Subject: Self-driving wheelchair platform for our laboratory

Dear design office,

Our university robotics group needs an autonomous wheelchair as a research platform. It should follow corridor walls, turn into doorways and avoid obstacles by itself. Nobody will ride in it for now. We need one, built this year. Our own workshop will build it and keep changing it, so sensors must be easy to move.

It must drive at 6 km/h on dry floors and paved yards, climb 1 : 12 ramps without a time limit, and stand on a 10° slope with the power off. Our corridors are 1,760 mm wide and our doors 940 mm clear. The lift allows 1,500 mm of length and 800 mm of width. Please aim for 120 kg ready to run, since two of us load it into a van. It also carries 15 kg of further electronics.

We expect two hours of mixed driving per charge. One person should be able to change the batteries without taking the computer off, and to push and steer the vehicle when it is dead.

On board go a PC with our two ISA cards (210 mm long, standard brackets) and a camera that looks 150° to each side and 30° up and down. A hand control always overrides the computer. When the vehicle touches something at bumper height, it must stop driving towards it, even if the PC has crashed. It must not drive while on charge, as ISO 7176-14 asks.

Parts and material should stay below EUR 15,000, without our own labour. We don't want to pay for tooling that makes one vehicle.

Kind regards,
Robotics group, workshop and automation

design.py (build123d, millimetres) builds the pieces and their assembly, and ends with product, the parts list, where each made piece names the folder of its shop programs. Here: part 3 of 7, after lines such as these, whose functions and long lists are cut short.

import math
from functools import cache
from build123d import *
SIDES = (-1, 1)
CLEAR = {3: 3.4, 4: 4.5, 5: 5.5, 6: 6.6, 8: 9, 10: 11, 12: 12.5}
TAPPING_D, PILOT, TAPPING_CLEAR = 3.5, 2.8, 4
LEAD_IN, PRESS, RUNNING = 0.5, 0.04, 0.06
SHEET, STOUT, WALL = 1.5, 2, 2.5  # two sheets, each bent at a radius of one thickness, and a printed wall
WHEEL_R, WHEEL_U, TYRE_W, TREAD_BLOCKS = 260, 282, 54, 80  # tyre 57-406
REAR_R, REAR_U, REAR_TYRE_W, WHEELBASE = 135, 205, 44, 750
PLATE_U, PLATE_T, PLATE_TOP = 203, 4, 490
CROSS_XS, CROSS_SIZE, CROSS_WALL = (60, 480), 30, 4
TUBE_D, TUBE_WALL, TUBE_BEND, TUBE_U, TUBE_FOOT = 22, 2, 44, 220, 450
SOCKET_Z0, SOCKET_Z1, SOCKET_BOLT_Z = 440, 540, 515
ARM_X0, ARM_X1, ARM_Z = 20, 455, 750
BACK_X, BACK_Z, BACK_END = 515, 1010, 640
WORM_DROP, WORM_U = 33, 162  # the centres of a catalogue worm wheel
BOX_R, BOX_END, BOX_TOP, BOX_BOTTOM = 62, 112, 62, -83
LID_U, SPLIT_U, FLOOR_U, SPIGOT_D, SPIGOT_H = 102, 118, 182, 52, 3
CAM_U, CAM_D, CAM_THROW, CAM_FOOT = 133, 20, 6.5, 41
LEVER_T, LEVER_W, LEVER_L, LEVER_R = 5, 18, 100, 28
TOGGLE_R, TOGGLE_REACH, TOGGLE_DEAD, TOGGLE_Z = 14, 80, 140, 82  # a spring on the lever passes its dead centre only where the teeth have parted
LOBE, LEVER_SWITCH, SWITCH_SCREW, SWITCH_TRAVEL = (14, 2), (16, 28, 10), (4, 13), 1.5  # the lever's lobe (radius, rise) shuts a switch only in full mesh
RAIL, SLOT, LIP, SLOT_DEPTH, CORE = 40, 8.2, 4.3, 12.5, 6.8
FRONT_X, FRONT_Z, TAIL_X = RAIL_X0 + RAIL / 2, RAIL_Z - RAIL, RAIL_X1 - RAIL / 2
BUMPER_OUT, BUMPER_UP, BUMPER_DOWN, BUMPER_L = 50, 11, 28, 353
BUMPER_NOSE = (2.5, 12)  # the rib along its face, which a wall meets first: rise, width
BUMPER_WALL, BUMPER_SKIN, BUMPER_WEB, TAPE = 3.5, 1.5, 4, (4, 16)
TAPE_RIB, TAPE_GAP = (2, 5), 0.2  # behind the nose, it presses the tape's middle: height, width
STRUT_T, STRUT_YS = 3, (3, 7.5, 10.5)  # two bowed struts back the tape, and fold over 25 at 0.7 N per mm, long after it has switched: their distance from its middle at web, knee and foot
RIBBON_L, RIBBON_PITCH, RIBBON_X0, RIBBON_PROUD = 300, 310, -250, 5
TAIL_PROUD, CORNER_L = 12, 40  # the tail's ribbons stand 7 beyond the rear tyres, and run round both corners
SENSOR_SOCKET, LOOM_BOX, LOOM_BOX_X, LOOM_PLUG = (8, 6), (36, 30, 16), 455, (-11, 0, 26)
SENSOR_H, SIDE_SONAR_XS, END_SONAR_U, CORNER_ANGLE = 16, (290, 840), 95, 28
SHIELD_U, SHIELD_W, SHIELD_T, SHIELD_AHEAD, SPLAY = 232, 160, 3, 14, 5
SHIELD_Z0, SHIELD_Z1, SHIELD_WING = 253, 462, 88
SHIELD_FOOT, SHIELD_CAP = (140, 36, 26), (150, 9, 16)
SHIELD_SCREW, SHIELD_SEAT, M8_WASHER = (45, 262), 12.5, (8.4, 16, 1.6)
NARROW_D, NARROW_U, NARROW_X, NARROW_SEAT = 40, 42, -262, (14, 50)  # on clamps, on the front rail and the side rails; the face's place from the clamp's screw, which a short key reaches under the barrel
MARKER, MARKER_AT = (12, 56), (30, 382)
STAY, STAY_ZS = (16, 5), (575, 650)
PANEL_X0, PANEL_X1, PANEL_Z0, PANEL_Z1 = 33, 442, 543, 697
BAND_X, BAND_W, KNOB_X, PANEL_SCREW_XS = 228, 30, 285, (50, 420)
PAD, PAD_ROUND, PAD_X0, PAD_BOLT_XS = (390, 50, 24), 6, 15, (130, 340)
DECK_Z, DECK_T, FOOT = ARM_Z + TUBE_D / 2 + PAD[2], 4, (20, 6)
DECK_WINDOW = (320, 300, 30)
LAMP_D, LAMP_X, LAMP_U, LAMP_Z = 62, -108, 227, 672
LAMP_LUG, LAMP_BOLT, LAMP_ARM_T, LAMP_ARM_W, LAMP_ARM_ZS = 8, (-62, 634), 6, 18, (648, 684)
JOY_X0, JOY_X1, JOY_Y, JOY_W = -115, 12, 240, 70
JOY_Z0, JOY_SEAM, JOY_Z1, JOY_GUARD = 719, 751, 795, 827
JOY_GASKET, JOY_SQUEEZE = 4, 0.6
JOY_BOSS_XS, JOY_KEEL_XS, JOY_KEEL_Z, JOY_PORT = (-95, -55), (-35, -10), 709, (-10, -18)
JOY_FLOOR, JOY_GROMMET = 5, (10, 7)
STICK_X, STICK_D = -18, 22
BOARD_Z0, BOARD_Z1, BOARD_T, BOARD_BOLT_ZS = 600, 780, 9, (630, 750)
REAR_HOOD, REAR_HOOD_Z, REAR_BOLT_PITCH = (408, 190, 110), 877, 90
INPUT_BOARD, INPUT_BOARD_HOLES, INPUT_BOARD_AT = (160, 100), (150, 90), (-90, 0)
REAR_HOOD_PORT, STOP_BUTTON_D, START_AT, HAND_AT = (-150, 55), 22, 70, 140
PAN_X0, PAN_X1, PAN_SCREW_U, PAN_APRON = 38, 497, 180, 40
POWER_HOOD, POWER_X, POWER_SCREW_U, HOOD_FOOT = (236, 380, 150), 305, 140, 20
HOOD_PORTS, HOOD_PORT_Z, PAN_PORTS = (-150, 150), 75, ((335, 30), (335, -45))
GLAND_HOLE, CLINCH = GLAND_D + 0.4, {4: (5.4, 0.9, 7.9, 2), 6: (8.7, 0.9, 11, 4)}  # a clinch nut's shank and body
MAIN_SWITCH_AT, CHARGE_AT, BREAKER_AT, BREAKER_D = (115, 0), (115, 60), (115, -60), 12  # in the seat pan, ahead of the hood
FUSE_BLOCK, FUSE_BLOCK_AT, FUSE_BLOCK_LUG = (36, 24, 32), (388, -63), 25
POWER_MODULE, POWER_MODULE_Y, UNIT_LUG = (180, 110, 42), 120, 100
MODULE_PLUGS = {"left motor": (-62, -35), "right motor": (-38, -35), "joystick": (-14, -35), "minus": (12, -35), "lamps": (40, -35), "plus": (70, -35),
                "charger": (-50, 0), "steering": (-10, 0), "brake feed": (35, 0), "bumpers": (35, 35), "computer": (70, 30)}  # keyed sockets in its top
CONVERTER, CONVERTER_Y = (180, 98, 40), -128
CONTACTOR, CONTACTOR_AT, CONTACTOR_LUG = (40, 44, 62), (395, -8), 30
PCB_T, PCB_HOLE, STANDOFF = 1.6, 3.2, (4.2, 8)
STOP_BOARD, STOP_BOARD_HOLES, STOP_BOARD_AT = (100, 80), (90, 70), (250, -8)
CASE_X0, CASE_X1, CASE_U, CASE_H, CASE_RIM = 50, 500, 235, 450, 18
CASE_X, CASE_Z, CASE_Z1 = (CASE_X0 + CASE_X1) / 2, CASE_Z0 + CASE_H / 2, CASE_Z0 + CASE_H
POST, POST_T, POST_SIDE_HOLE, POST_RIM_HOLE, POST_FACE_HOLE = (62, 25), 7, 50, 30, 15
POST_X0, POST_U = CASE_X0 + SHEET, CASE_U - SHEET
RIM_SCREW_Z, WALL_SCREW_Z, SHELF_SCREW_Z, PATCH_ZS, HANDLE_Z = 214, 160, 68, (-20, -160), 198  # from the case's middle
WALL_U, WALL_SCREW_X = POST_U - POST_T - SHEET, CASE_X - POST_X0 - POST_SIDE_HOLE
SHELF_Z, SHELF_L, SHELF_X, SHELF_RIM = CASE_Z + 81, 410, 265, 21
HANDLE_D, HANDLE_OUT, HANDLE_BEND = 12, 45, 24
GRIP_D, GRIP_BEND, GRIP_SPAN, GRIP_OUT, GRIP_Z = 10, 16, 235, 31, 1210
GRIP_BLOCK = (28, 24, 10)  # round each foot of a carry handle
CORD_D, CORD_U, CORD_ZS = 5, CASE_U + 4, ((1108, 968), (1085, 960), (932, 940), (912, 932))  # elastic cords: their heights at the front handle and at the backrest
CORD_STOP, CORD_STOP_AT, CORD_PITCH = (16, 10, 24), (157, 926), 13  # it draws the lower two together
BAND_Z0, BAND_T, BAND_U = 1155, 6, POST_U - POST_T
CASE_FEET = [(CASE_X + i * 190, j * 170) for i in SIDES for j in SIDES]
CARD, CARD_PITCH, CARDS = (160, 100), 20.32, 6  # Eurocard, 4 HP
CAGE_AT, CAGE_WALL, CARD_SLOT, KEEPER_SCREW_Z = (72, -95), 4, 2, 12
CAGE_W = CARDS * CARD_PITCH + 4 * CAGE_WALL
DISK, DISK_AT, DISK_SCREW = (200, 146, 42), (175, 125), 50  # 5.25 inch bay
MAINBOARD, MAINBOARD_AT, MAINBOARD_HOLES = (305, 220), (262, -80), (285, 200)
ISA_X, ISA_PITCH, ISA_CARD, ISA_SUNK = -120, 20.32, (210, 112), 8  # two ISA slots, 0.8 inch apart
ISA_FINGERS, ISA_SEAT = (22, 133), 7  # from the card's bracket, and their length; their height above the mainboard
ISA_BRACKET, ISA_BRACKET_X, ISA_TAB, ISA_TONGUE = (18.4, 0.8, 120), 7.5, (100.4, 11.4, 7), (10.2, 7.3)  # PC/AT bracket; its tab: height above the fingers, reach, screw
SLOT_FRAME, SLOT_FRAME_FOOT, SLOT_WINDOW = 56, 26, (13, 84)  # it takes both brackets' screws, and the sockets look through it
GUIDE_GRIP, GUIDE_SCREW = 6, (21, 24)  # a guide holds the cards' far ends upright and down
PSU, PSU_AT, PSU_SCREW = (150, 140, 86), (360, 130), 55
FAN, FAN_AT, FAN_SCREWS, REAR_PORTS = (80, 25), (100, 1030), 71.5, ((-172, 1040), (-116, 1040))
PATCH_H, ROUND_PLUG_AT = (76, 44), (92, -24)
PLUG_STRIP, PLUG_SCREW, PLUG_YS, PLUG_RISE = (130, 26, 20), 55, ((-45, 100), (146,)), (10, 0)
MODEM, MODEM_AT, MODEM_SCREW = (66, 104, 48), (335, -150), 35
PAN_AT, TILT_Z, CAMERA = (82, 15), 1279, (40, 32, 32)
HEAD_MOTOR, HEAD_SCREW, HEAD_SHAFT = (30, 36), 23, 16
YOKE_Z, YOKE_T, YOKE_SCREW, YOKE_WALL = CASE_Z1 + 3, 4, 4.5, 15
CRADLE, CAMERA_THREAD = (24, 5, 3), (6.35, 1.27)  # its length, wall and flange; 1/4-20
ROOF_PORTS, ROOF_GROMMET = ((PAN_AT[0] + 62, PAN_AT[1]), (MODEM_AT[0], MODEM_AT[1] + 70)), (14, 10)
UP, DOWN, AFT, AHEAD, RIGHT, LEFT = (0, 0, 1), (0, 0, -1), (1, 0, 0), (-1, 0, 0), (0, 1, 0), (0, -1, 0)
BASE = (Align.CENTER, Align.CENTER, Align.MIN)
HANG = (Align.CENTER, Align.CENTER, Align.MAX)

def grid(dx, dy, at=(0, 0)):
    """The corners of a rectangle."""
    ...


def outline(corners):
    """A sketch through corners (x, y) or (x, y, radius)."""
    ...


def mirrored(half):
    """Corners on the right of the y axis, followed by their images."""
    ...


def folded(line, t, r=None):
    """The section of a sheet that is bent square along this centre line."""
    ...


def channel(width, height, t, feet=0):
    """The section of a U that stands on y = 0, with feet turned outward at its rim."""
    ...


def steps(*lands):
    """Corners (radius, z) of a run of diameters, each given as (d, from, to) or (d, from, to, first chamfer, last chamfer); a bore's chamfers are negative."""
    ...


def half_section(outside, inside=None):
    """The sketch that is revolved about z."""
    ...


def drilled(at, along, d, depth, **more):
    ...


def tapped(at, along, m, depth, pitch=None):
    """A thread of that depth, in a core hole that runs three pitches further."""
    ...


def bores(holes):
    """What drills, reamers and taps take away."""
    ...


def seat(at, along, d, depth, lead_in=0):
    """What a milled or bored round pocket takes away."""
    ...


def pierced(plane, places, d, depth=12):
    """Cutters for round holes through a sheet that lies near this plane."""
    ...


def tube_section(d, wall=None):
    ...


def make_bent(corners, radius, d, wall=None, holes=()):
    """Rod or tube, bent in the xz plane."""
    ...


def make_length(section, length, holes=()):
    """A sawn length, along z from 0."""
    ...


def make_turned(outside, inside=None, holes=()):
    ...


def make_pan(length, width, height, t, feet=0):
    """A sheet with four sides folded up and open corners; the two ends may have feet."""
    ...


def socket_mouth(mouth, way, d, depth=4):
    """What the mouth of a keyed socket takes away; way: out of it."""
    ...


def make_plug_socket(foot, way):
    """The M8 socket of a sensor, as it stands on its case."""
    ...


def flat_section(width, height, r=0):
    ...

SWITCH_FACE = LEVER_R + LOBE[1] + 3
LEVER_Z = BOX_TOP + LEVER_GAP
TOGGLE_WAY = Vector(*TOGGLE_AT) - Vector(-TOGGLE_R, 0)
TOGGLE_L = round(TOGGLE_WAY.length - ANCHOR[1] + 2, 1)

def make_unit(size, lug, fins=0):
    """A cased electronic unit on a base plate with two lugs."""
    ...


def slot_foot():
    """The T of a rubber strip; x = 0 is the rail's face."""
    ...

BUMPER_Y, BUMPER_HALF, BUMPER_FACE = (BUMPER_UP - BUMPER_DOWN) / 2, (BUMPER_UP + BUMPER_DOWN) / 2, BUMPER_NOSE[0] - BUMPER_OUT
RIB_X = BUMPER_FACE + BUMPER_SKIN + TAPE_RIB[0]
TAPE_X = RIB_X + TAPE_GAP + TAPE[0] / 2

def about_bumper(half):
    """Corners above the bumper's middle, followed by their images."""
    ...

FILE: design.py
def bumper_face():
    nose = BUMPER_NOSE[1] / 2
    return about_bumper([(0, BUMPER_HALF, 1), (BUMPER_FACE, BUMPER_HALF, 6), (BUMPER_FACE, nose, 2), (-BUMPER_OUT, nose - BUMPER_NOSE[0], 3)])


def bumper_section():
    """A safety edge: the nose floats on a thin skin, and its rib squeezes the tape against a strutted web."""
    skin, bed, inside = BUMPER_FACE + BUMPER_SKIN, TAPE_X + TAPE[0] / 2, BUMPER_HALF - BUMPER_WALL
    web, foot, rib, tape = bed + BUMPER_WEB, -BUMPER_WALL, TAPE_RIB[1] / 2, TAPE[1] / 2
    strut = list(zip((web, (web + foot) / 2, foot), STRUT_YS))
    with BuildSketch() as sketch:
        add(outline(bumper_face() + slot_foot()))
        add(outline(about_bumper([(bed, tape), (TAPE_X, tape), (TAPE_X, tape + BUMPER_SKIN), (bed, tape + BUMPER_SKIN), (bed, inside, 1), (skin, inside, 3), (skin, rib + 1), (RIB_X, rib)])), mode=Mode.SUBTRACT)
        add(outline(about_bumper([(x, y - STRUT_T / 2, 1) for x, y in strut])), mode=Mode.SUBTRACT)
        for s in SIDES:
            cell = [*[(x, y + STRUT_T / 2) for x, y in strut], (foot, inside), (web, inside)]
            add(outline([(x, BUMPER_Y + s * y, 1) for x, y in cell[::s]]), mode=Mode.SUBTRACT)
    return sketch.sketch


def make_front_bumper():
    return make_length(bumper_section(), BUMPER_L)


def make_bumper_cap():
    """It closes the bumper's outer end, and is left unglued at the nose."""
    return make_length(flat_section(-BUMPER_FACE, 2 * BUMPER_HALF, 6), STOUT)


def make_tape_switch():
    return make_length(flat_section(*TAPE), BUMPER_L - 6)


def make_ribbon_switch(proud):
    return make_length(outline([(-proud, 7, 3), (-proud, -7, 3), (0, -7), *slot_foot(), (0, 7)]), RIBBON_L)


def make_corner_ribbon():
    """The right one, about the side rail's rear corner; turned over, it is the left one."""
    with BuildPart() as part:
        extrude(outline([(-CORNER_L, 0), (0, 0), (0, -CORNER_L), (TAIL_PROUD, -CORNER_L), (TAIL_PROUD, RIBBON_PROUD, RIBBON_PROUD), (-CORNER_L, RIBBON_PROUD)]), 7, both=True)
        extrude(Plane((0, 0, 0), x_dir=LEFT, z_dir=AHEAD) * outline(slot_foot()), CORNER_L)
    return part.part


# Where each sensor's socket stands, and its way
SONAR_PLUG, INFRARED_PLUG, NARROW_PLUG = ((0, -12, SENSOR_H / 2), LEFT), ((0, -16, SENSOR_H / 2), LEFT), ((0, 0, -20), DOWN)


def make_wide_sonar():
    """It listens along +y."""
    with BuildPart() as part:
        extrude(flat_section(44, 24, 3), SENSOR_H)
        with Locations(*[Plane((s * 12, 12, SENSOR_H / 2), z_dir=RIGHT) for s in SIDES]):
            Cylinder(6.5, 6, align=BASE)
        add(make_plug_socket(*SONAR_PLUG))
        Hole(CLEAR[4] / 2)
    return part.part


def make_infrared_switch():
    """It looks along +y."""
    with BuildPart() as part:
        extrude(flat_section(16, 32, 2), SENSOR_H)
        with Locations(*[Plane((0, 16, SENSOR_H / 2 + s * 3.5), z_dir=RIGHT) for s in SIDES]):
            Cylinder(2.5, 1, align=BASE)
        add(make_plug_socket(*INFRARED_PLUG))
        Hole(CLEAR[4] / 2)
    return part.part


def make_loom_box():
    """A side's leads meet in it; the loom to the rear box plugs into its top."""
    with BuildPart() as part:
        extrude(flat_section(*LOOM_BOX[:2], 3), LOOM_BOX[2])
        with Locations(LOOM_PLUG):
            Cylinder(6.5, LOOM_PLUG[2] - LOOM_BOX[2], align=HANG)
        add(socket_mouth(LOOM_PLUG, UP, 11), mode=Mode.SUBTRACT)
        Hole(CLEAR[4] / 2)
    return part.part


# Nose shields: the origin is the foot's bolt on the front rail
SHIELD_BASE = FRONT_Z + RAIL / 2
SHIELD_X, WING_U = -SHIELD_AHEAD, SHIELD_W / 2


def make_nose_shield(side):
    z0, z1, tip = SHIELD_Z0 - SHIELD_BASE, SHIELD_Z1 - SHIELD_BASE, SHIELD_X + SHIELD_WING
    with BuildPart() as part:
        extrude(Plane.XY.offset(z0) * folded([(SHIELD_X + SHIELD_T / 2, -WING_U + 4), (SHIELD_X + SHIELD_T / 2, WING_U - SHIELD_T / 2), (tip + 5, WING_U - SHIELD_T / 2)], SHIELD_T), z1 - z0)
        extrude(Plane.XZ * outline([(SHIELD_X - 1, z0), (SHIELD_X + 45, z0, 20), (tip - 6, z0 + 45, 40), (tip, z1 - 50, 45), (SHIELD_X + 22, z1, 30), (SHIELD_X - 1, z1)]), SHIELD_W, both=True, mode=Mode.INTERSECT)
        add(pierced(Plane.YZ.offset(SHIELD_X), [(s * SHIELD_SCREW[0], SHIELD_SCREW[1] - SHIELD_BASE) for s in SIDES], TAPPING_CLEAR), mode=Mode.SUBTRACT)
        if side < 0:
            mirror(about=Plane.XZ, mode=Mode.REPLACE)
    return part.part


FOOT_X0 = SHIELD_X - 6


def make_shield_foot():
    length, width, height = SHIELD_FOOT
    screws = [(s * SHIELD_SCREW[0], SHIELD_SCREW[1] - SHIELD_BASE) for s in SIDES]
    with BuildPart() as part:
        with Locations((FOOT_X0 + width / 2, 0, 0)):
            Box(width, length, height, align=BASE)
        fillet(part.edges().filter_by(Axis.Z), 3)
        with Locations((SHIELD_X + SHIELD_T / 2, 0, SHIELD_Z0 - SHIELD_BASE)):
            Box(SHIELD_T + 0.4, length, height, align=BASE, mode=Mode.SUBTRACT)
        with Locations((0, 0, SHIELD_SEAT)):
            Cylinder(9, height, align=BASE, mode=Mode.SUBTRACT)
        Hole(CLEAR[8] / 2)
        add(pierced(Plane.YZ.offset(FOOT_X0), screws, TAPPING_CLEAR) + pierced(Plane.YZ.offset(FOOT_X0 + 14), screws, PILOT, 16), mode=Mode.SUBTRACT)
    return part.part


def make_shield_cap():
    """z = 0 rests on the shield's edge."""
    length, width, height = SHIELD_CAP
    with BuildPart() as part:
        with Locations((0, 0, 5)):
            Box(width, length, height, align=HANG)
        fillet(part.edges().filter_by(Axis.Y).group_by(Axis.Z)[-1], 3)
        Box(SHIELD_T + 0.4, length, height, align=HANG, mode=Mode.SUBTRACT)
    return part.part


def make_narrow_sonar():
    with BuildPart() as part:
        revolve(half_section(steps((NARROW_D, -20, 0), (NARROW_D + 5, 0, 2, 0, 1))), Axis.Z)
        add(make_plug_socket(*NARROW_PLUG))
    return part.part


def make_sonar_clamp():
    """It stands on a rail's slot; the narrow sonar in it looks along +y."""
    (face, rise), middle = NARROW_SEAT, SHIELD_T / 2
    with BuildPart() as part:
        extrude(Plane.YZ * folded([(-10, middle), (face - middle, middle), (face - middle, rise + 25)], SHIELD_T), 25, both=True)
        add(pierced(Plane.XY, [(0, 0)], CLEAR[4]) + pierced(Plane.XZ.offset(-face), [(0, rise)], NARROW_D + 0.4), mode=Mode.SUBTRACT)
    return part.part


def make_thin_nut(d, flats, height):
    with BuildPart() as part:
        with BuildSketch():
            RegularPolygon(flats / 2, 6, major_radius=False)
            Circle(d / 2, mode=Mode.SUBTRACT)
        extrude(amount=height)
    return part.part


def make_marker():
    return make_length(flat_section(*MARKER, 4), 2)


# Armrests and backrest: in xz, on the tube's plane

ARM_PATH = [(ARM_X0, TUBE_FOOT), (ARM_X0, ARM_Z), (ARM_X1, ARM_Z), (ARM_X1, TUBE_FOOT)]
BACK_PATH = [(BACK_X, TUBE_FOOT), (BACK_X, BACK_Z), (BACK_END, BACK_Z)]
REAR_BOLT_ZS = [REAR_HOOD_Z + s * REAR_BOLT_PITCH / 2 for s in SIDES]


def across_tube(x, z, m, along=LEFT):
    return drilled(Vector(x, 0, z) - Vector(along) * (TUBE_D / 2), along, CLEAR[m], TUBE_D + 2)


ARM_HOLES = [*[across_tube(x, SOCKET_BOLT_Z, 6) for x in (ARM_X0, ARM_X1)], *[across_tube(x, ARM_Z, 6, DOWN) for x in PAD_BOLT_XS]]
BACK_HOLES = [across_tube(BACK_X, SOCKET_BOLT_Z, 6), *[across_tube(BACK_X, z, 5, AFT) for z in (*BOARD_BOLT_ZS, *REAR_BOLT_ZS)]]
STAY_X0, STAY_L = ARM_X0 + TUBE_D / 2, ARM_X1 - ARM_X0 - TUBE_D
STAY_HOLES = [tapped((0, STAY[1] / 2, x - STAY_X0), LEFT, 5, STAY[1] + 2) for x in (*PANEL_SCREW_XS, BAND_X, KNOB_X)]
PANEL_SCREWS = [(x, z) for x, z in zip(PANEL_SCREW_XS, STAY_ZS[::-1])]
BAND_SCREWS = [(BAND_X, z) for z in STAY_ZS]
PAD_HOLES = [drilled((0, PAD[2] / 2, x - PAD_X0), LEFT, CLEAR[6], PAD[2] + 2) for x in PAD_BOLT_XS]


def make_armrest_tube():
    return make_bent(ARM_PATH, TUBE_BEND, TUBE_D, TUBE_WALL, ARM_HOLES)


def make_backrest_tube():
    return make_bent(BACK_PATH, TUBE_BEND, TUBE_D, TUBE_WALL, BACK_HOLES)


def make_push_grip():
    with BuildPart() as part:
        revolve(half_section(steps((TUBE_D + 6, -78, 4, 1, 3))), Axis.Z)
        Cylinder(0.97 * TUBE_D / 2, 78, align=HANG, mode=Mode.SUBTRACT)
    return part.part


def make_stay():
    return make_length(flat_section(*STAY), STAY_L, STAY_HOLES)


def make_armrest_pad():
    return make_length(flat_section(*PAD[1:], PAD_ROUND), PAD[0], PAD_HOLES)


def make_side_panel():
    with BuildPart() as part:
        with BuildSketch():
            with Locations(((PANEL_X0 + PANEL_X1) / 2, (PANEL_Z0 + PANEL_Z1) / 2)):
                RectangleRounded(PANEL_X1 - PANEL_X0, PANEL_Z1 - PANEL_Z0, 8)
            with Locations(*PANEL_SCREWS, *BAND_SCREWS, (KNOB_X, STAY_ZS[1])):
                Circle(CLEAR[5] / 2, mode=Mode.SUBTRACT)
        extrude(amount=STOUT / 2, both=True)
    return part.part


def make_panel_band():
    middle, bow = (PANEL_Z0 + PANEL_Z1) / 2, 12
    with BuildPart() as part:
        with BuildSketch():
            with BuildLine():
                x0, x1 = BAND_X - BAND_W / 2 + bow / 2, BAND_X + BAND_W / 2 + bow / 2
                ThreePointArc((x0, PANEL_Z0), (x0 - bow, middle), (x0, PANEL_Z1))
                Line((x0, PANEL_Z1), (x1, PANEL_Z1))
                ThreePointArc((x1, PANEL_Z1), (x1 - bow, middle), (x1, PANEL_Z0))
                Line((x1, PANEL_Z0), (x0, PANEL_Z0))
            make_face()
            with Locations(*BAND_SCREWS):
                Circle(CLEAR[5] / 2, mode=Mode.SUBTRACT)
        extrude(amount=STOUT / 2, both=True)
    return part.part


LAMP_ARM_HOLES = [drilled((*LAMP_BOLT, LAMP_ARM_T / 2), DOWN, CLEAR[5], LAMP_ARM_T + 2)]
JOYSTICK_ARM_HOLES = LAMP_ARM_HOLES + [drilled((x, JOY_KEEL_Z, LAMP_ARM_T / 2), DOWN, TAPPING_CLEAR, LAMP_ARM_T + 2) for x in JOY_KEEL_XS]


def make_lamp_arm(joystick=False, holes=LAMP_ARM_HOLES):
    """Welded to the armrest tube; the right one also carries the joystick unit."""
    low, high = ((ARM_X0, z) for z in LAMP_ARM_ZS)
    keel = [(x, JOY_KEEL_Z) for x in JOY_KEEL_XS] if joystick else []
    links = [(low, high), (LAMP_BOLT, (ARM_X0, LAMP_ARM_ZS[0] + 12))] + ([(high, keel[1]), keel] if joystick else [])
    with BuildPart() as part:
        with BuildSketch():
            for a, b in links:
                SlotCenterPoint(((a[0] + b[0]) / 2, (a[1] + b[1]) / 2), b, LAMP_ARM_W)
        extrude(amount=LAMP_ARM_T / 2, both=True)
        if holes:
            add(bores(holes), mode=Mode.SUBTRACT)
    return part.part


def make_headlamp():
    """It shines along -x from x = 0."""
    r, lug = LAMP_D / 2, (LAMP_BOLT[0] - LAMP_X, LAMP_BOLT[1] - LAMP_Z)
    with BuildPart() as part:
        revolve(outline([(-5, 0), (-3, r - 8, 20), (0, r - 3), (0, r), (12, r), (12, r - 4), (34, r - 7, 30), (62, 11, 8), (64, 0)]), Axis.X)
        with BuildSketch(Plane.XZ):
            SlotCenterPoint((lug[0], (lug[1] - 10) / 2), lug, 14)
            with Locations(lug):
                Circle(2.5, mode=Mode.SUBTRACT)
        extrude(amount=LAMP_LUG / 2, both=True)
    return part.part


# Joystick unit: y = 0 is its middle
JOY_KEEL_Y = TUBE_U + TUBE_D / 2 + LAMP_ARM_T - JOY_Y
JOY_LID_Z = JOY_SEAM + JOY_GASKET - JOY_SQUEEZE


def joystick_plan(inset=0):
    return Pos((JOY_X0 + JOY_X1) / 2, 0) * flat_section(JOY_X1 - JOY_X0 - 2 * inset, JOY_W - 2 * inset, 10 - inset)


def make_joystick_tray():
    with BuildPart() as part:
        extrude(Plane.XY.offset(JOY_Z0) * joystick_plan(), JOY_SEAM - JOY_Z0)
        fillet(part.edges().group_by(Axis.Z)[0], 6)
        extrude(Plane.XY.offset(JOY_Z0 + JOY_FLOOR) * joystick_plan(WALL), JOY_SEAM, mode=Mode.SUBTRACT)
        with Locations((sum(JOY_KEEL_XS) / 2, JOY_KEEL_Y + 7, JOY_Z0 + 1)):
            Box(40, 14, JOY_Z0 + 8 - JOY_KEEL_Z, align=HANG)
        add(pierced(Plane.XZ.offset(-JOY_KEEL_Y), [(x, JOY_KEEL_Z) for x in JOY_KEEL_XS], PILOT, 30), mode=Mode.SUBTRACT)
        with Locations(*[(x, 0, JOY_Z0) for x in JOY_BOSS_XS]):
            Cylinder(7, JOY_LID_Z - JOY_Z0, align=BASE)
            Cylinder(4.2, JOY_LID_Z - JOY_Z0 - 4, align=BASE, mode=Mode.SUBTRACT)
            Cylinder(TAPPING_CLEAR / 2, JOY_GUARD, mode=Mode.SUBTRACT)
        add(pierced(Plane.XY.offset(JOY_Z0), [JOY_PORT], JOY_GROMMET[0]), mode=Mode.SUBTRACT)
    return part.part


def make_joystick_gasket():
    with BuildPart() as part:
        with BuildSketch():
            add(joystick_plan(-2))
            with Locations((JOY_X0 - 10, 0)):
                RectangleRounded(36, 36, 10)
            add(joystick_plan(WALL + 3), mode=Mode.SUBTRACT)
        extrude(amount=JOY_GASKET)
    return part.part


def make_joystick_hood():
    def flank(w):
        return Plane.XZ * outline([(JOY_X0 - 1, JOY_SEAM), (JOY_X1 + 1, JOY_SEAM), (JOY_X1 + 1, JOY_Z1 - w), (-55 - w / 2, JOY_Z1 - w, 15), (-85 - w / 2, JOY_GUARD - w, 10), (JOY_X0 - 1, JOY_GUARD - w)])

    with BuildPart() as room:
        extrude(Plane.XY.offset(JOY_LID_Z) * joystick_plan(WALL), JOY_GUARD - JOY_LID_Z)
        extrude(flank(WALL), JOY_W, both=True, mode=Mode.INTERSECT)
        with Locations(*[(x, 0, JOY_LID_Z) for x in JOY_BOSS_XS]):
            Cylinder(4.5, JOY_GUARD - JOY_LID_Z, align=BASE, mode=Mode.SUBTRACT)
    with BuildPart() as part:
        extrude(Plane.XY.offset(JOY_LID_Z) * joystick_plan(), JOY_GUARD - JOY_LID_Z)
        extrude(flank(0), JOY_W, both=True, mode=Mode.INTERSECT)
        add(room.part, mode=Mode.SUBTRACT)
        add(pierced(Plane.XY.offset(JOY_LID_Z), [(x, 0) for x in JOY_BOSS_XS], PILOT, 24) + pierced(Plane.XY.offset(JOY_Z1), [(STICK_X, 0)], STICK_D + 0.4), mode=Mode.SUBTRACT)
    return part.part


def make_joystick():
    return make_turned([*steps((STICK_D, -30, 0), (STICK_D + 6, 0, 3)), (4, 12), (4, 15), (6, 18), (5, 26, 3)])


BOARD_HOLES = [drilled((*p, BOARD_T), DOWN, CLEAR[5], BOARD_T + 2) for p in grid(2 * TUBE_U, BOARD_BOLT_ZS[1] - BOARD_BOLT_ZS[0])]


def make_backrest_board(holes=BOARD_HOLES):
    return make_length(flat_section(2 * TUBE_U + TUBE_D + 4, BOARD_Z1 - BOARD_Z0, 12), BOARD_T, holes)


def make_deck():
    with BuildPart() as part:
        with BuildSketch():
            with Locations((CASE_X - 5, 0)):
                RectangleRounded(CASE_X1 - CASE_X0 - 10, 2 * CASE_U, 8)
                RectangleRounded(*DECK_WINDOW, mode=Mode.SUBTRACT)
            with Locations(*[(x, s * TUBE_U) for x in PAD_BOLT_XS for s in SIDES], *CASE_FEET):
                Circle(CLEAR[6] / 2, mode=Mode.SUBTRACT)
        extrude(amount=DECK_T)
    return part.part


# Power case and rear box

UNIT_SCREWS = [(POWER_X + s * UNIT_LUG, y) for y in (POWER_MODULE_Y, CONVERTER_Y) for s in SIDES] + [(CONTACTOR_AT[0], CONTACTOR_AT[1] + s * CONTACTOR_LUG) for s in SIDES]
UNIT_SCREWS += [(FUSE_BLOCK_AT[0] + s * FUSE_BLOCK_LUG, FUSE_BLOCK_AT[1]) for s in SIDES]
HOOD_SCREWS = grid(POWER_HOOD[0] + HOOD_FOOT + 3, 2 * POWER_SCREW_U, (POWER_X, 0))
STOP_STANDOFFS = grid(*STOP_BOARD_HOLES, STOP_BOARD_AT)
PAN_SCREWS = [(x, s * PAN_SCREW_U) for x in CROSS_XS for s in SIDES]

def make_seat_pan():
    with BuildPart() as part:
        extrude(Plane.XZ * folded([(PAN_X1, STOUT / 2), (PAN_X0, STOUT / 2), (PAN_X0, -PAN_APRON)], STOUT), PLATE_U - 1, both=True)
        for places, d in ((PAN_SCREWS, CLEAR[4]), (PAN_PORTS, GLAND_HOLE), (STOP_STANDOFFS, STANDOFF[0]), (UNIT_SCREWS + HOOD_SCREWS, CLINCH[4][0]),
                          ([MAIN_SWITCH_AT, CHARGE_AT], STICK_D + 0.4), ([BREAKER_AT], CLEAR[BREAKER_D])):
            add(pierced(Plane.XY, places, d), mode=Mode.SUBTRACT)
    return part.part


def make_power_module():
    with BuildPart() as part:
        add(make_unit(POWER_MODULE, UNIT_LUG))
        add([socket_mouth((*p, POWER_MODULE[2]), UP, 16) for p in MODULE_PLUGS.values()], mode=Mode.SUBTRACT)
    return part.part


def make_main_switch():
    """z = 0 is the underside of the pan; the key stands above it."""
    with BuildPart() as part:
        revolve(half_section(steps((46, -40, 0, 2, 0), (STICK_D, 0, 16, 0, 1), (10, 16, 26))), Axis.Z)
        with Locations((0, 0, 24)):
            Box(19, 6, 24, align=BASE)
    return part.part


def make_charge_breaker():
    return make_turned(steps((24, -38, 0, 1, 0), (BREAKER_D, 0, 11), (7, 11, 17, 0, 1)))


def make_charge_socket():
    with BuildPart() as part:
        revolve(half_section(steps((STICK_D, -28, 0), (28, 0, 4, 0, 1))), Axis.Z)
        with Locations((0, 0, 4)), PolarLocations(4, 3):
            Hole(1.3, 12)
    return part.part


def make_power_hood():
    """Upside down: z = 0 is its top."""
    length, width, height = POWER_HOOD
    with BuildPart() as part:
        add(make_pan(length, width, height, SHEET, HOOD_FOOT))
        add(pierced(Plane.XY.offset(height), [(x - POWER_X, y) for x, y in HOOD_SCREWS], CLEAR[4]), mode=Mode.SUBTRACT)
        add(pierced(Plane.YZ.offset(length / 2), [(y, height - HOOD_PORT_Z) for y in HOOD_PORTS], GLAND_HOLE), mode=Mode.SUBTRACT)
        with BuildSketch(Plane.YZ):
            with Locations((0, 32)), GridLocations(16, 0, 9, 1):
                SlotOverall(34, 6, rotation=90)
        extrude(amount=length, both=True, mode=Mode.SUBTRACT)
    return part.part


REAR_BOLTS = grid(2 * TUBE_U, REAR_BOLT_PITCH)


def make_rear_plate():
    with BuildPart() as part:
        with BuildSketch():
            RectangleRounded(2 * TUBE_U + 24, REAR_HOOD[1] - 30, 5)
            with Locations(*REAR_BOLTS):
                Circle(CLEAR[5] / 2, mode=Mode.SUBTRACT)
            with Locations(*grid(*INPUT_BOARD_HOLES, INPUT_BOARD_AT)):
                Circle(STANDOFF[0] / 2, mode=Mode.SUBTRACT)
        extrude(amount=STOUT)
    return part.part


def make_rear_hood():
    """z = 0 is its back wall, and x runs across the chair."""
    length, width, height = REAR_HOOD
    with BuildPart() as part:
        add(make_pan(length, width, height, SHEET, HOOD_FOOT + 8))
        add(pierced(Plane.XY.offset(height), REAR_BOLTS, CLEAR[5]) + pierced(Plane.XY, [(0, 0), (START_AT, 0), (HAND_AT, 0)], STOP_BUTTON_D + 0.4), mode=Mode.SUBTRACT)
        add(pierced(Plane.XZ, [REAR_HOOD_PORT], GLAND_HOLE, 2 * width), mode=Mode.SUBTRACT)
    return part.part


def make_stop_button():
    return make_turned([*steps((STOP_BUTTON_D, -42, 0), (29, 0, 6), (18, 6, 16)), (20, 16), (20, 26, 7)])


def make_start_button():
    return make_turned(steps((STOP_BUTTON_D, -42, 0), (29, 0, 8, 0, 1), (20, 8, 9)))


def make_hand_switch():
    with BuildPart() as part:
        revolve(half_section(steps((STOP_BUTTON_D, -42, 0), (29, 0, 8, 0, 1))), Axis.Z)
        with Locations((0, 0, 7)):
            Box(24, 6, 12, align=BASE)
    return part.part


def make_board(size, holes=None):
    with BuildPart() as part:
        with BuildSketch():
            Rectangle(*size)
            if holes:
                with GridLocations(*holes, 2, 2):
                    Circle(PCB_HOLE / 2, mode=Mode.SUBTRACT)
        extrude(amount=PCB_T)
    return part.part


# Computer case: x from its middle

CASE_L = CASE_X1 - CASE_X0
POST_H = CASE_H - 4 * SHEET
RIM_SCREWS = [(s * (CASE_X - POST_X0 - POST_RIM_HOLE), CASE_H / 2 - RIM_SCREW_Z) for s in SIDES]
FACE_U = POST_U - POST_FACE_HOLE
MAIN_STANDOFFS, PSU_SCREWS = grid(*MAINBOARD_HOLES, MAINBOARD_AT), [(PSU_AT[0] + s * PSU_SCREW, PSU_AT[1]) for s in SIDES]
# The cards' brackets stand just beyond the mainboard's edge, and their parts look along +x
ISA_XS = [MAINBOARD_AT[0] + ISA_X + k * ISA_PITCH for k in range(2)]
ISA_Y, ISA_RISE = MAINBOARD_AT[1] + MAINBOARD[1] / 2 + 1, STANDOFF[1] - SHEET + PCB_T + ISA_SEAT
GUIDE_AT, FRAME_AT = (sum(ISA_XS) / 2, ISA_Y - ISA_CARD[0]), (sum(ISA_XS) / 2 + ISA_BRACKET_X, ISA_Y + ISA_BRACKET[1])
GUIDE_SCREWS = [(GUIDE_AT[0] + s * GUIDE_SCREW[0], GUIDE_AT[1] - GUIDE_SCREW[1]) for s in SIDES]
FRAME_SCREWS = [(FRAME_AT[0] + s * (SLOT_FRAME / 2 - 7), FRAME_AT[1] + SLOT_FRAME_FOOT - 7) for s in SIDES]
TAB_SCREWS = [(x + ISA_BRACKET_X, FRAME_AT[1] + ISA_TAB[2]) for x in ISA_XS]
BOW_SCREWS, MODEM_SCREWS = [(MODEM_AT[0] + s * (MODEM[0] / 2 + 14), MODEM_AT[1]) for s in SIDES], [(MODEM_AT[0], MODEM_AT[1] + s * MODEM_SCREW) for s in SIDES]
PAN_MOTOR_SCREWS = [(PAN_AT[0] + s * HEAD_SCREW / 2, PAN_AT[1] + s * HEAD_SCREW / 2) for s in SIDES]


def make_case_pan(holes):
    """holes: places in the chair's plan, and their diameter."""
    with BuildPart() as part:
        add(make_pan(CASE_L, 2 * CASE_U, CASE_RIM, SHEET))
        add(pierced(Plane.XZ, RIM_SCREWS, CLEAR[4], 3 * CASE_U), mode=Mode.SUBTRACT)
        for places, d in holes:
            add(pierced(Plane.XY, [(x - CASE_X, y) for x, y in places], d), mode=Mode.SUBTRACT)
    return part.part


def make_case_floor():
    with BuildPart() as part:
        add(make_case_pan([(CASE_FEET, CLEAR[6]), (MAIN_STANDOFFS, STANDOFF[0]), (PSU_SCREWS, CLEAR[4]), (GUIDE_SCREWS + FRAME_SCREWS, PILOT)]))
        with BuildSketch():
            with Locations(*[(x + ISA_BRACKET_X - CASE_X, ISA_Y + ISA_BRACKET[1] / 2) for x in ISA_XS]):
                Rectangle(ISA_TONGUE[0] + SHEET, SHEET)  # for the brackets' tongues
        extrude(amount=SHEET, mode=Mode.SUBTRACT)
    return part.part


def make_case_roof():
    """Upside down."""
    holes = [([PAN_AT], HEAD_SHAFT + 1), (PAN_MOTOR_SCREWS, CLEAR[3]), (BOW_SCREWS, PILOT), (MODEM_SCREWS, CLEAR[4]), (ROOF_PORTS, ROOF_GROMMET[0])]
    return make_case_pan([([(x, -y) for x, y in places], d) for places, d in holes])


POST_HOLES = [h for s in SIDES for h in (
    tapped((POST_RIM_HOLE, 0, POST_H / 2 + s * RIM_SCREW_Z), RIGHT, 4, POST_T + 2),
    *[tapped((POST_SIDE_HOLE, 0, POST_H / 2 + s * z), RIGHT, 4, POST_T + 2) for z in (WALL_SCREW_Z, SHELF_SCREW_Z)],
    *[tapped((0, POST_FACE_HOLE, POST_H / 2 + s * z), AFT, 4, POST_T + 2) for z in PATCH_ZS],
    drilled((0, POST_FACE_HOLE, POST_H / 2 + s * HANDLE_Z), AFT, CLEAR[5], POST_T + 2))]


def make_case_post():
    return make_length(outline([(0, 0), (POST[0], 0), (POST[0], POST_T), (POST_T, POST_T), (POST_T, POST[1]), (0, POST[1])]), POST_H, POST_HOLES)


GRIP_SCREWS = [(s * GRIP_SPAN / 2, GRIP_Z - CASE_Z) for s in SIDES]


def make_case_wall():
    with BuildPart() as part:
        with BuildSketch():
            Rectangle(2 * WALL_SCREW_X + 24, POST_H - 2)
            with Locations(*[(s * WALL_SCREW_X, z) for s in SIDES for z in (-WALL_SCREW_Z, SHELF_SCREW_Z, WALL_SCREW_Z)], *GRIP_SCREWS):
                Circle(CLEAR[4] / 2, mode=Mode.SUBTRACT)
        extrude(amount=SHEET / 2, both=True)
    return part.part


def make_case_band():
    z0, z1 = BAND_Z0 - CASE_Z, CASE_H / 2 - CASE_RIM - 1
    with BuildPart() as part:
        with BuildSketch():
            with Locations((0, (z0 + z1) / 2)):
                RectangleRounded(2 * (CASE_X - POST_X0 - POST[0]) - 2, z1 - z0, 2)
            with Locations(*GRIP_SCREWS):
                Circle(CLEAR[4] / 2, mode=Mode.SUBTRACT)
        extrude(amount=BAND_T / 2, both=True)
    return part.part


def bow(span, out):
    return [(-span / 2, 0), (-span / 2, out), (span / 2, out), (span / 2, 0)]


def bow_holes(span, m):
    return [tapped((s * span / 2, 0, 0), UP, m, 10) for s in SIDES]


FRONT_HANDLE_HOLES, CARRY_HANDLE_HOLES = bow_holes(2 * HANDLE_Z, 5), bow_holes(GRIP_SPAN, 4)


def make_front_handle():
    return make_bent(bow(2 * HANDLE_Z, HANDLE_OUT), HANDLE_BEND, HANDLE_D, holes=FRONT_HANDLE_HOLES)


def make_carry_handle():
    return make_bent(bow(GRIP_SPAN, GRIP_OUT), GRIP_BEND, GRIP_D, holes=CARRY_HANDLE_HOLES)


def make_handle_block():
    with BuildPart() as part:
        extrude(flat_section(*GRIP_BLOCK[:2], 3), GRIP_BLOCK[2])
        fillet(part.edges().group_by(Axis.Z)[-1], 1.5)
        with Locations((0, 0, GRIP_BLOCK[2])):
            CounterSinkHole(GRIP_D / 2 + 0.25, GRIP_D / 2 + 1.5, counter_sink_angle=90)
    return part.part


def make_cord_stop():
    """Both cords run through it along x."""
    with BuildPart() as part:
        Box(*CORD_STOP)
        fillet(part.edges(), 2)
        add(pierced(Plane.YZ, [(0, s * CORD_PITCH / 2) for s in SIDES], CORD_D, 2 * CORD_STOP[0]), mode=Mode.SUBTRACT)
    return part.part


CAGE_SCREWS = [(CAGE_AT[0] + x, CAGE_AT[1] + s * (CAGE_W / 2 + 8)) for x, s in zip((30, CARD[0] - 30), SIDES)]
DISK_SCREWS = [(DISK_AT[0] + s * DISK_SCREW, DISK_AT[1]) for s in SIDES]


def make_case_shelf():
    """Upside down, x from its own middle."""
    flipped = lambda places: [(x - SHELF_X, -y) for x, y in places]
    with BuildPart() as part:
        add(make_pan(SHELF_L, 2 * WALL_U, SHELF_RIM, SHEET))
        add(pierced(Plane.XZ, [(CASE_X + s * WALL_SCREW_X - SHELF_X, SHELF_Z - CASE_Z - SHELF_SCREW_Z) for s in SIDES], CLEAR[4], 3 * CASE_U), mode=Mode.SUBTRACT)
        add(pierced(Plane.XY, flipped(CAGE_SCREWS), PILOT) + pierced(Plane.XY, flipped(DISK_SCREWS), CLEAR[4]), mode=Mode.SUBTRACT)
        with BuildSketch():
            with Locations((SHELF_L / 2 - 90, 0)):
                RectangleRounded(120, 360, 20)
        extrude(amount=SHEET, mode=Mode.SUBTRACT)
    return part.part


CARD_YS = [(k - (CARDS - 1) / 2) * CARD_PITCH + 6 for k in range(CARDS)]
CAGE_H = CARD[1] + 2 * (CAGE_WALL - CARD_SLOT) + 0.4 + 2
CARD_Z = CAGE_WALL - CARD_SLOT + 1
KEEPER_U = CAGE_W / 2 - 3.5


def make_card_cage():
    """x = 0 is its front."""
    front = (Align.MIN, Align.CENTER, Align.MIN)
    with BuildPart() as part:
        Box(CARD[0] + CAGE_WALL, CAGE_W, CAGE_H, align=front)
        Box(CARD[0] + CAGE_WALL, CAGE_W + 30, 3, align=front)
        with Locations((0, 0, CAGE_WALL + 1)):
            Box(2 * CARD[0], CAGE_W - 4 * CAGE_WALL + 2, CAGE_H - 2 * CAGE_WALL - 2, align=front, mode=Mode.SUBTRACT)
        with Locations(*[(0, y, CARD_Z) for y in CARD_YS]):
            Box(CARD[0] + 0.2, PCB_T + 0.4, CARD[1] + 0.4, align=front, mode=Mode.SUBTRACT)
        with Locations((CARD[0] / 2, 0, CAGE_H / 2)):
            Box(CARD[0] - 50, 2 * CAGE_W, CAGE_H - 44, mode=Mode.SUBTRACT)
        add(pierced(Plane.XY, [(x - CAGE_AT[0], y - CAGE_AT[1]) for x, y in CAGE_SCREWS], TAPPING_CLEAR), mode=Mode.SUBTRACT)
        add(pierced(Plane.YZ, [(s * KEEPER_U, KEEPER_SCREW_Z) for s in SIDES], PILOT, 24), mode=Mode.SUBTRACT)
    return part.part


def make_card_keeper():
    with BuildPart() as part:
        with BuildSketch():
            RectangleRounded(CAGE_W + 6, 12, 2)
            with GridLocations(2 * KEEPER_U, 0, 2, 1):
                Circle(TAPPING_CLEAR / 2, mode=Mode.SUBTRACT)
        extrude(amount=STOUT)
    return part.part


def make_patch_bar(k):
    """The upper (0) or lower (1) bar in the open front; x runs along the chair's y."""
    with BuildPart() as part:
        with BuildSketch():
            with Locations((0, -8 * (1 - k))):
                RectangleRounded(2 * FACE_U + 18, PATCH_H[k], 2)
            with GridLocations(2 * FACE_U, 0, 2, 1):
                Circle(CLEAR[4] / 2, mode=Mode.SUBTRACT)
            for y in PLUG_YS[k]:
                with Locations((y, PLUG_RISE[k])):
                    RectangleRounded(2 * PLUG_SCREW - 16, 12, 2, mode=Mode.SUBTRACT)
                    with GridLocations(2 * PLUG_SCREW, 0, 2, 1):
                        Circle(CLEAR[3] / 2, mode=Mode.SUBTRACT)
            if k == 0:
                with Locations(ROUND_PLUG_AT):
                    Circle(STICK_D / 2 + 0.2, mode=Mode.SUBTRACT)
        extrude(amount=STOUT)
    return part.part


def make_plug_strip():
    with BuildPart() as part:
        Box(*PLUG_STRIP, align=BASE)
        with Locations((0, 0, PLUG_STRIP[2])), GridLocations(10.16, 0, 11, 1):
            Box(3, PLUG_STRIP[1], 8, align=HANG, mode=Mode.SUBTRACT)
        with GridLocations(2 * PLUG_SCREW, 0, 2, 1):
            Cylinder(1.5, 8, align=BASE, mode=Mode.SUBTRACT)
    return part.part


def make_round_plug():
    return make_turned(steps((STICK_D, -16, 0), (28, 0, 22, 0, 4)))


def make_case_back():
    """x runs along the chair's y."""
    fan = (FAN_AT[0], FAN_AT[1] - CASE_Z)
    with BuildPart() as part:
        with BuildSketch():
            RectangleRounded(2 * BAND_U - 1, CASE_H - 2 * CASE_RIM + 8, 2)
            with Locations(*grid(2 * FACE_U, 2 * PATCH_ZS[1])):
                Circle(CLEAR[4] / 2, mode=Mode.SUBTRACT)
            with Locations(*[(y, z - CASE_Z) for y, z in REAR_PORTS]):
                Circle(GLAND_HOLE / 2, mode=Mode.SUBTRACT)
            with Locations(fan):
                with Locations(*[(s * FAN_SCREWS / 2, s * FAN_SCREWS / 2) for s in SIDES]):
                    Circle(CLEAR[4] / 2, mode=Mode.SUBTRACT)
                with GridLocations(9, 0, 7, 1):
                    SlotOverall(58, 6, rotation=90, mode=Mode.SUBTRACT)
        extrude(amount=SHEET)
    return part.part


def make_block(size, r=2, screws=(), m=4):
    """A cased unit with threads in its underside."""
    with BuildPart() as part:
        extrude(flat_section(*size[:2], r), size[2])
        if screws:
            with Locations(*screws):
                Cylinder(m / 2, 9, align=BASE, mode=Mode.SUBTRACT)
    return part.part


def make_fan():
    with BuildPart() as part:
        add(make_block((FAN[0], FAN[0], FAN[1]), 4, [(s * FAN_SCREWS / 2, s * FAN_SCREWS / 2) for s in SIDES]))
        extrude(tube_section(FAN[0] - 4, 21), FAN[1], mode=Mode.SUBTRACT)
        with Locations((0, 0, FAN[1] / 2)), PolarLocations(27.5, 7):
            Box(24, 20, 1.2, rotation=(40, 0, 0))
    return part.part


def make_mainboard():
    with BuildPart() as part:
        add(make_board(MAINBOARD, MAINBOARD_HOLES))
        with Locations(*[(x - MAINBOARD_AT[0], ISA_Y - ISA_FINGERS[0] - ISA_FINGERS[1] / 2 - MAINBOARD_AT[1], PCB_T) for x in ISA_XS]):
            Box(9, ISA_FINGERS[1] + 7, ISA_SEAT + ISA_SUNK, align=BASE)
            with Locations((0, 0, ISA_SEAT)):
                Box(PCB_T - PRESS, ISA_FINGERS[1] - PRESS, ISA_SUNK, align=BASE, mode=Mode.SUBTRACT)
        with Locations((70, 30, PCB_T)):
            Box(52, 52, 28, align=BASE)  # processor and cooler
        with Locations((-10, -30, PCB_T)), GridLocations(10, 0, 4, 1):
            Box(4, 108, 25, align=BASE)  # memory
    return part.part


BNC, BNC_ZS, D_SUB, D_SUB_Z = (9.6, 15), (35, 65), (8.4, 55, 7), 50  # the frame grabber's two video sockets, and the counter card's 37 poles
HEADER, HEADER_Z = (9, 170, 9), 104  # keyed pin headers along the counter card's top


def make_isa_card(video):
    """The origin is under its fingers, on the inner face of its bracket."""
    (length, height), (gap, fingers), (width, t, tall), (tab, reach, screw) = ISA_CARD, ISA_FINGERS, ISA_BRACKET, ISA_TAB
    edge, foot = ISA_SUNK + 1, tab - tall
    with BuildPart() as part:
        extrude(Plane.YZ * outline([(0, edge), (0, tab), (-gap, height), (-length, height), (-length, edge), (-gap - fingers, edge), (-gap - fingers, 0), (-gap, 0), (-gap, edge)]), PCB_T / 2, both=True)
        with Locations(Plane((PCB_T / 2, -length / 2, 55), x_dir=RIGHT, z_dir=AFT)), GridLocations(46, 26, 4, 3):
            Box(30, 10, 4, align=BASE)
        blade = mirrored([(ISA_TONGUE[0] / 2, foot), (ISA_TONGUE[0] / 2, foot + ISA_TONGUE[1]), (width / 2, foot + ISA_TONGUE[1] + 4), (width / 2, tab)])
        extrude(Plane.XZ * outline([(x + ISA_BRACKET_X, z) for x, z in blade]), t, dir=RIGHT)
        with Locations((ISA_BRACKET_X, 0, tab)):
            Box(width, reach, t, align=(Align.CENTER, Align.MIN, Align.MIN))
        add(pierced(Plane.XY.offset(tab), [(ISA_BRACKET_X, t + screw)], TAPPING_CLEAR, 4 * t), mode=Mode.SUBTRACT)
        with Locations(*[Plane((ISA_BRACKET_X, t, z), x_dir=AFT, z_dir=RIGHT) for z in (BNC_ZS if video else [D_SUB_Z])]):
            Cylinder(BNC[0] / 2, BNC[1], align=BASE) if video else Box(*D_SUB, align=BASE)
        if not video:
            with Locations((PCB_T / 2, -length / 2 - 5, HEADER_Z)):
                Box(*HEADER, align=(Align.MIN, Align.CENTER, Align.CENTER))
    return part.part


SLOT_FRAME_HOLES = [drilled((x - FRAME_AT[0], y - FRAME_AT[1], ISA_RISE + ISA_TAB[0]), DOWN, PILOT, STOUT + 2) for x, y in TAB_SCREWS]


def make_slot_frame(holes=SLOT_FRAME_HOLES):
    """It stands on the case's floor; the brackets lie on its face at y = 0."""
    top, middle = ISA_RISE + ISA_TAB[0], STOUT / 2
    with BuildPart() as part:
        extrude(Plane.YZ * folded([(SLOT_FRAME_FOOT, middle), (middle, middle), (middle, top - middle), (ISA_TAB[1] + 2, top - middle)], STOUT), SLOT_FRAME / 2, both=True)
        with BuildSketch(Plane.XZ):
            with Locations((0, ISA_RISE + D_SUB_Z)), GridLocations(ISA_PITCH, 0, 2, 1):
                RectangleRounded(*SLOT_WINDOW, 2)
        extrude(amount=STOUT, both=True, mode=Mode.SUBTRACT)
        add(pierced(Plane.XY, [(x - FRAME_AT[0], y - FRAME_AT[1]) for x, y in FRAME_SCREWS], TAPPING_CLEAR), mode=Mode.SUBTRACT)
        if holes:
            add(bores(holes), mode=Mode.SUBTRACT)
    return part.part


def make_card_guide():
    """It stands on the case's floor, beside the mainboard; the cards end at y = 0."""
    top = ISA_RISE + ISA_CARD[1]
    near, far = GUIDE_SCREW[1] - 12, GUIDE_SCREW[1] + 10
    rib = outline([(near, 0), (far, 0), (far, 3), (near + 4, top + 4), (-GUIDE_GRIP, top + 4), (-GUIDE_GRIP, 28), (near, 12)])
    with BuildPart() as part:
        for s in SIDES:
            extrude(Plane.YZ.offset(s * ISA_PITCH / 2) * rib, 3.5, both=True)
        with Locations((0, near, 0)):
            Box(2 * GUIDE_SCREW[0] + 12, far - near, 3, align=(Align.CENTER, Align.MIN, Align.MIN))
            Box(ISA_PITCH, WALL, top + 4, align=(Align.CENTER, Align.MIN, Align.MIN))
        with Locations((0, 0.3, top + 0.2)), GridLocations(ISA_PITCH, 0, 2, 1):
            Box(PCB_T + 0.4, 2 * GUIDE_GRIP, ISA_CARD[1], align=(Align.CENTER, Align.MAX, Align.MAX), mode=Mode.SUBTRACT)
        with Locations(*[(s * GUIDE_SCREW[0], GUIDE_SCREW[1]) for s in SIDES]):
            Hole(TAPPING_CLEAR / 2)
    return part.part


def make_edge_cap(length, over, height):
    """It lies over the roof's edge, which runs along z: y points up, and the rim faces +x."""
    return make_length(outline([(-over, 0), (0, 0), (0, -CASE_RIM), (WALL, -CASE_RIM), (WALL, height, 2), (-over, height, 1)]), length)


def make_modem_bow():
    """Upside down."""
    height = MODEM[2] + 2 * STOUT
    with BuildPart() as part:
        extrude(Plane.XZ * channel(MODEM[0] + 4 * STOUT, height, STOUT, 16), MODEM[1] / 2 + 3, both=True)
        add(pierced(Plane.XY.offset(height), [(x - MODEM_AT[0], 0) for x, _ in BOW_SCREWS], TAPPING_CLEAR), mode=Mode.SUBTRACT)
    return part.part


# Camera head

def make_head_motor():
    """z = 0 is its mounting face."""
    with BuildPart() as part:
        Box(HEAD_MOTOR[0], HEAD_MOTOR[0], HEAD_MOTOR[1], align=HANG)
        chamfer(part.edges().filter_by(Axis.Z), 1.5)
        Cylinder(HEAD_SHAFT / 2 + 0.05, 12, align=HANG, mode=Mode.SUBTRACT)
        with Locations(*[(s * HEAD_SCREW / 2, s * HEAD_SCREW / 2) for s in SIDES]):
            Cylinder(1.5, 7, align=HANG, mode=Mode.SUBTRACT)
    return part.part


PAN_FLANGE, TILT_FLANGE = YOKE_Z - CASE_Z1 + SHEET, YOKE_T + 4


def make_head_output(flange):
    with BuildPart() as part:
        revolve(half_section(steps((HEAD_SHAFT, -11.9, flange))), Axis.Z)
        with Locations((0, 0, flange)), GridLocations(2 * YOKE_SCREW, 0, 2, 1):
            Hole(1.5, 7)
    return part.part


def make_camera_yoke():
    rise = TILT_Z - YOKE_Z
    with BuildPart() as part:
        extrude(Plane.YZ * outline([(-10, 0), (YOKE_WALL, 0), (YOKE_WALL, rise + 16), (YOKE_WALL - YOKE_T, rise + 16), (YOKE_WALL - YOKE_T, YOKE_T, 2), (-10, YOKE_T)]), 16, both=True)
        with Locations((0, 0, YOKE_T)), GridLocations(2 * YOKE_SCREW, 0, 2, 1):
            Hole(CLEAR[3] / 2)
        face = Plane.XZ.offset(-YOKE_WALL)
        add(pierced(face, [(0, rise)], HEAD_SHAFT + 1, 2 * YOKE_T) + pierced(face, [(s * HEAD_SCREW / 2, rise + s * HEAD_SCREW / 2) for s in SIDES], CLEAR[3], 2 * YOKE_T), mode=Mode.SUBTRACT)
    return part.part


def make_camera_cradle():
    """z = 0 is the tilt output's end, and y points up. The camera hangs under the flange, and the wall clocks it."""
    length, wall, flange = CRADLE
    top, reach, pilot = CAMERA[2] / 2, wall + CAMERA[1] / 2, 1
    with BuildPart() as part:
        extrude(Plane.YZ * outline([(-12, -pilot), (top + flange, -pilot, 2), (top + flange, reach + 9), (top, reach + 9), (top, wall), (-12, wall)]), length / 2, both=True)
        add(seat((0, 0, -pilot), UP, HEAD_SHAFT + 0.3, pilot, 0.3), mode=Mode.SUBTRACT)
        with Locations((0, 0, wall)), GridLocations(2 * YOKE_SCREW, 0, 2, 1):
            CounterBoreHole(CLEAR[3] / 2, 3.2, 2)
        add(pierced(Plane.XZ.offset(-top), [(0, reach)], CAMERA_THREAD[0] + 0.45), mode=Mode.SUBTRACT)
    return part.part


def make_camera():
    """It looks along -x; its 1/4-20 socket is on top."""
    with BuildPart() as part:
        Box(*CAMERA)
        fillet(part.edges().filter_by(Axis.X), 3)
        with Locations(Plane((-CAMERA[0] / 2, 0, 0), z_dir=AHEAD)):
            Cylinder(9, 12, align=BASE)
        with Locations((0, 0, CAMERA[2] / 2)):
            Hole(CAMERA_THREAD[0] / 2, 6)
    return part.part


def make_camera_screw():
    with BuildPart() as part:
        revolve(half_section(steps((CAMERA_THREAD[0], -8, 0, LEAD_IN, 0), (11, 0, 3, 0, 1))), Axis.Z)
        with BuildSketch(Plane.XY.offset(3)):
            RegularPolygon(2, 6, major_radius=False)
        extrude(amount=-2.2, mode=Mode.SUBTRACT)
    return part.part


# Places

def at(point, z=UP, x=None):
    return Plane(tuple(point), x_dir=x or (RIGHT if abs(Vector(z).X) > 0.99 else AFT), z_dir=z).location


def outward(side, x, u, z):
    """z points away from the middle plane."""
    return at((x, side * u, z), (0, side, 0))


def inward(side, x, u, z):
    return at((x, side * u, z), (0, -side, 0))


def upright(y, x=0, z=0):
    """A flat piece stands with its y up."""
    return at((x, y, z), LEFT)


def in_box(side, x=0, height=0, u=0):
    return outward(side, x, u, WHEEL_R + height)


def on_worm(side, x, turn=0):
    return at((x, side * WORM_U, WHEEL_R - WORM_DROP), AFT, UP) * Rot(0, 0, turn)


def on_cam(side, height=0):
    return at((0, side * CAM_U, WHEEL_R + height), UP, (0, -side, 0))


def on_top(side, height):
    """A flat piece on the gearbox's top, turned over on the right: x points inward, y ahead; height: of its middle."""
    return on_cam(side, height) * Rot(90 + 90 * side, 0, 0)


def by_cam(side, place, height):
    """Upright, that far inward and ahead of the cam's axis."""
    return Pos(-place[1], side * (CAM_U - place[0]), WHEEL_R + height)


def on_lever(side):
    return on_top(side, LEVER_Z + LEVER_T / 2) * Pos(0, 0, -LEVER_T / 2)


def on_switch(side):
    return on_top(side, BOX_TOP + LEVER_SWITCH[2] / 2) * Pos(-SWITCH_FACE, 0, 0)


def on_toggle(side):
    return on_top(side, TOGGLE_Z) * at(Vector(-TOGGLE_R, 0) + TOGGLE_WAY.normalized() * (TOGGLE_WAY.length - TOGGLE_L) / 2, TOGGLE_WAY, UP)


def on_lid(side, place):
    return inward(side, place[0], LID_U, WHEEL_R + place[1])


def front_wheel(side):
    return outward(side, 0, WHEEL_U, WHEEL_R)


def rear_wheel(side):
    return outward(side, WHEELBASE, REAR_U, REAR_R)
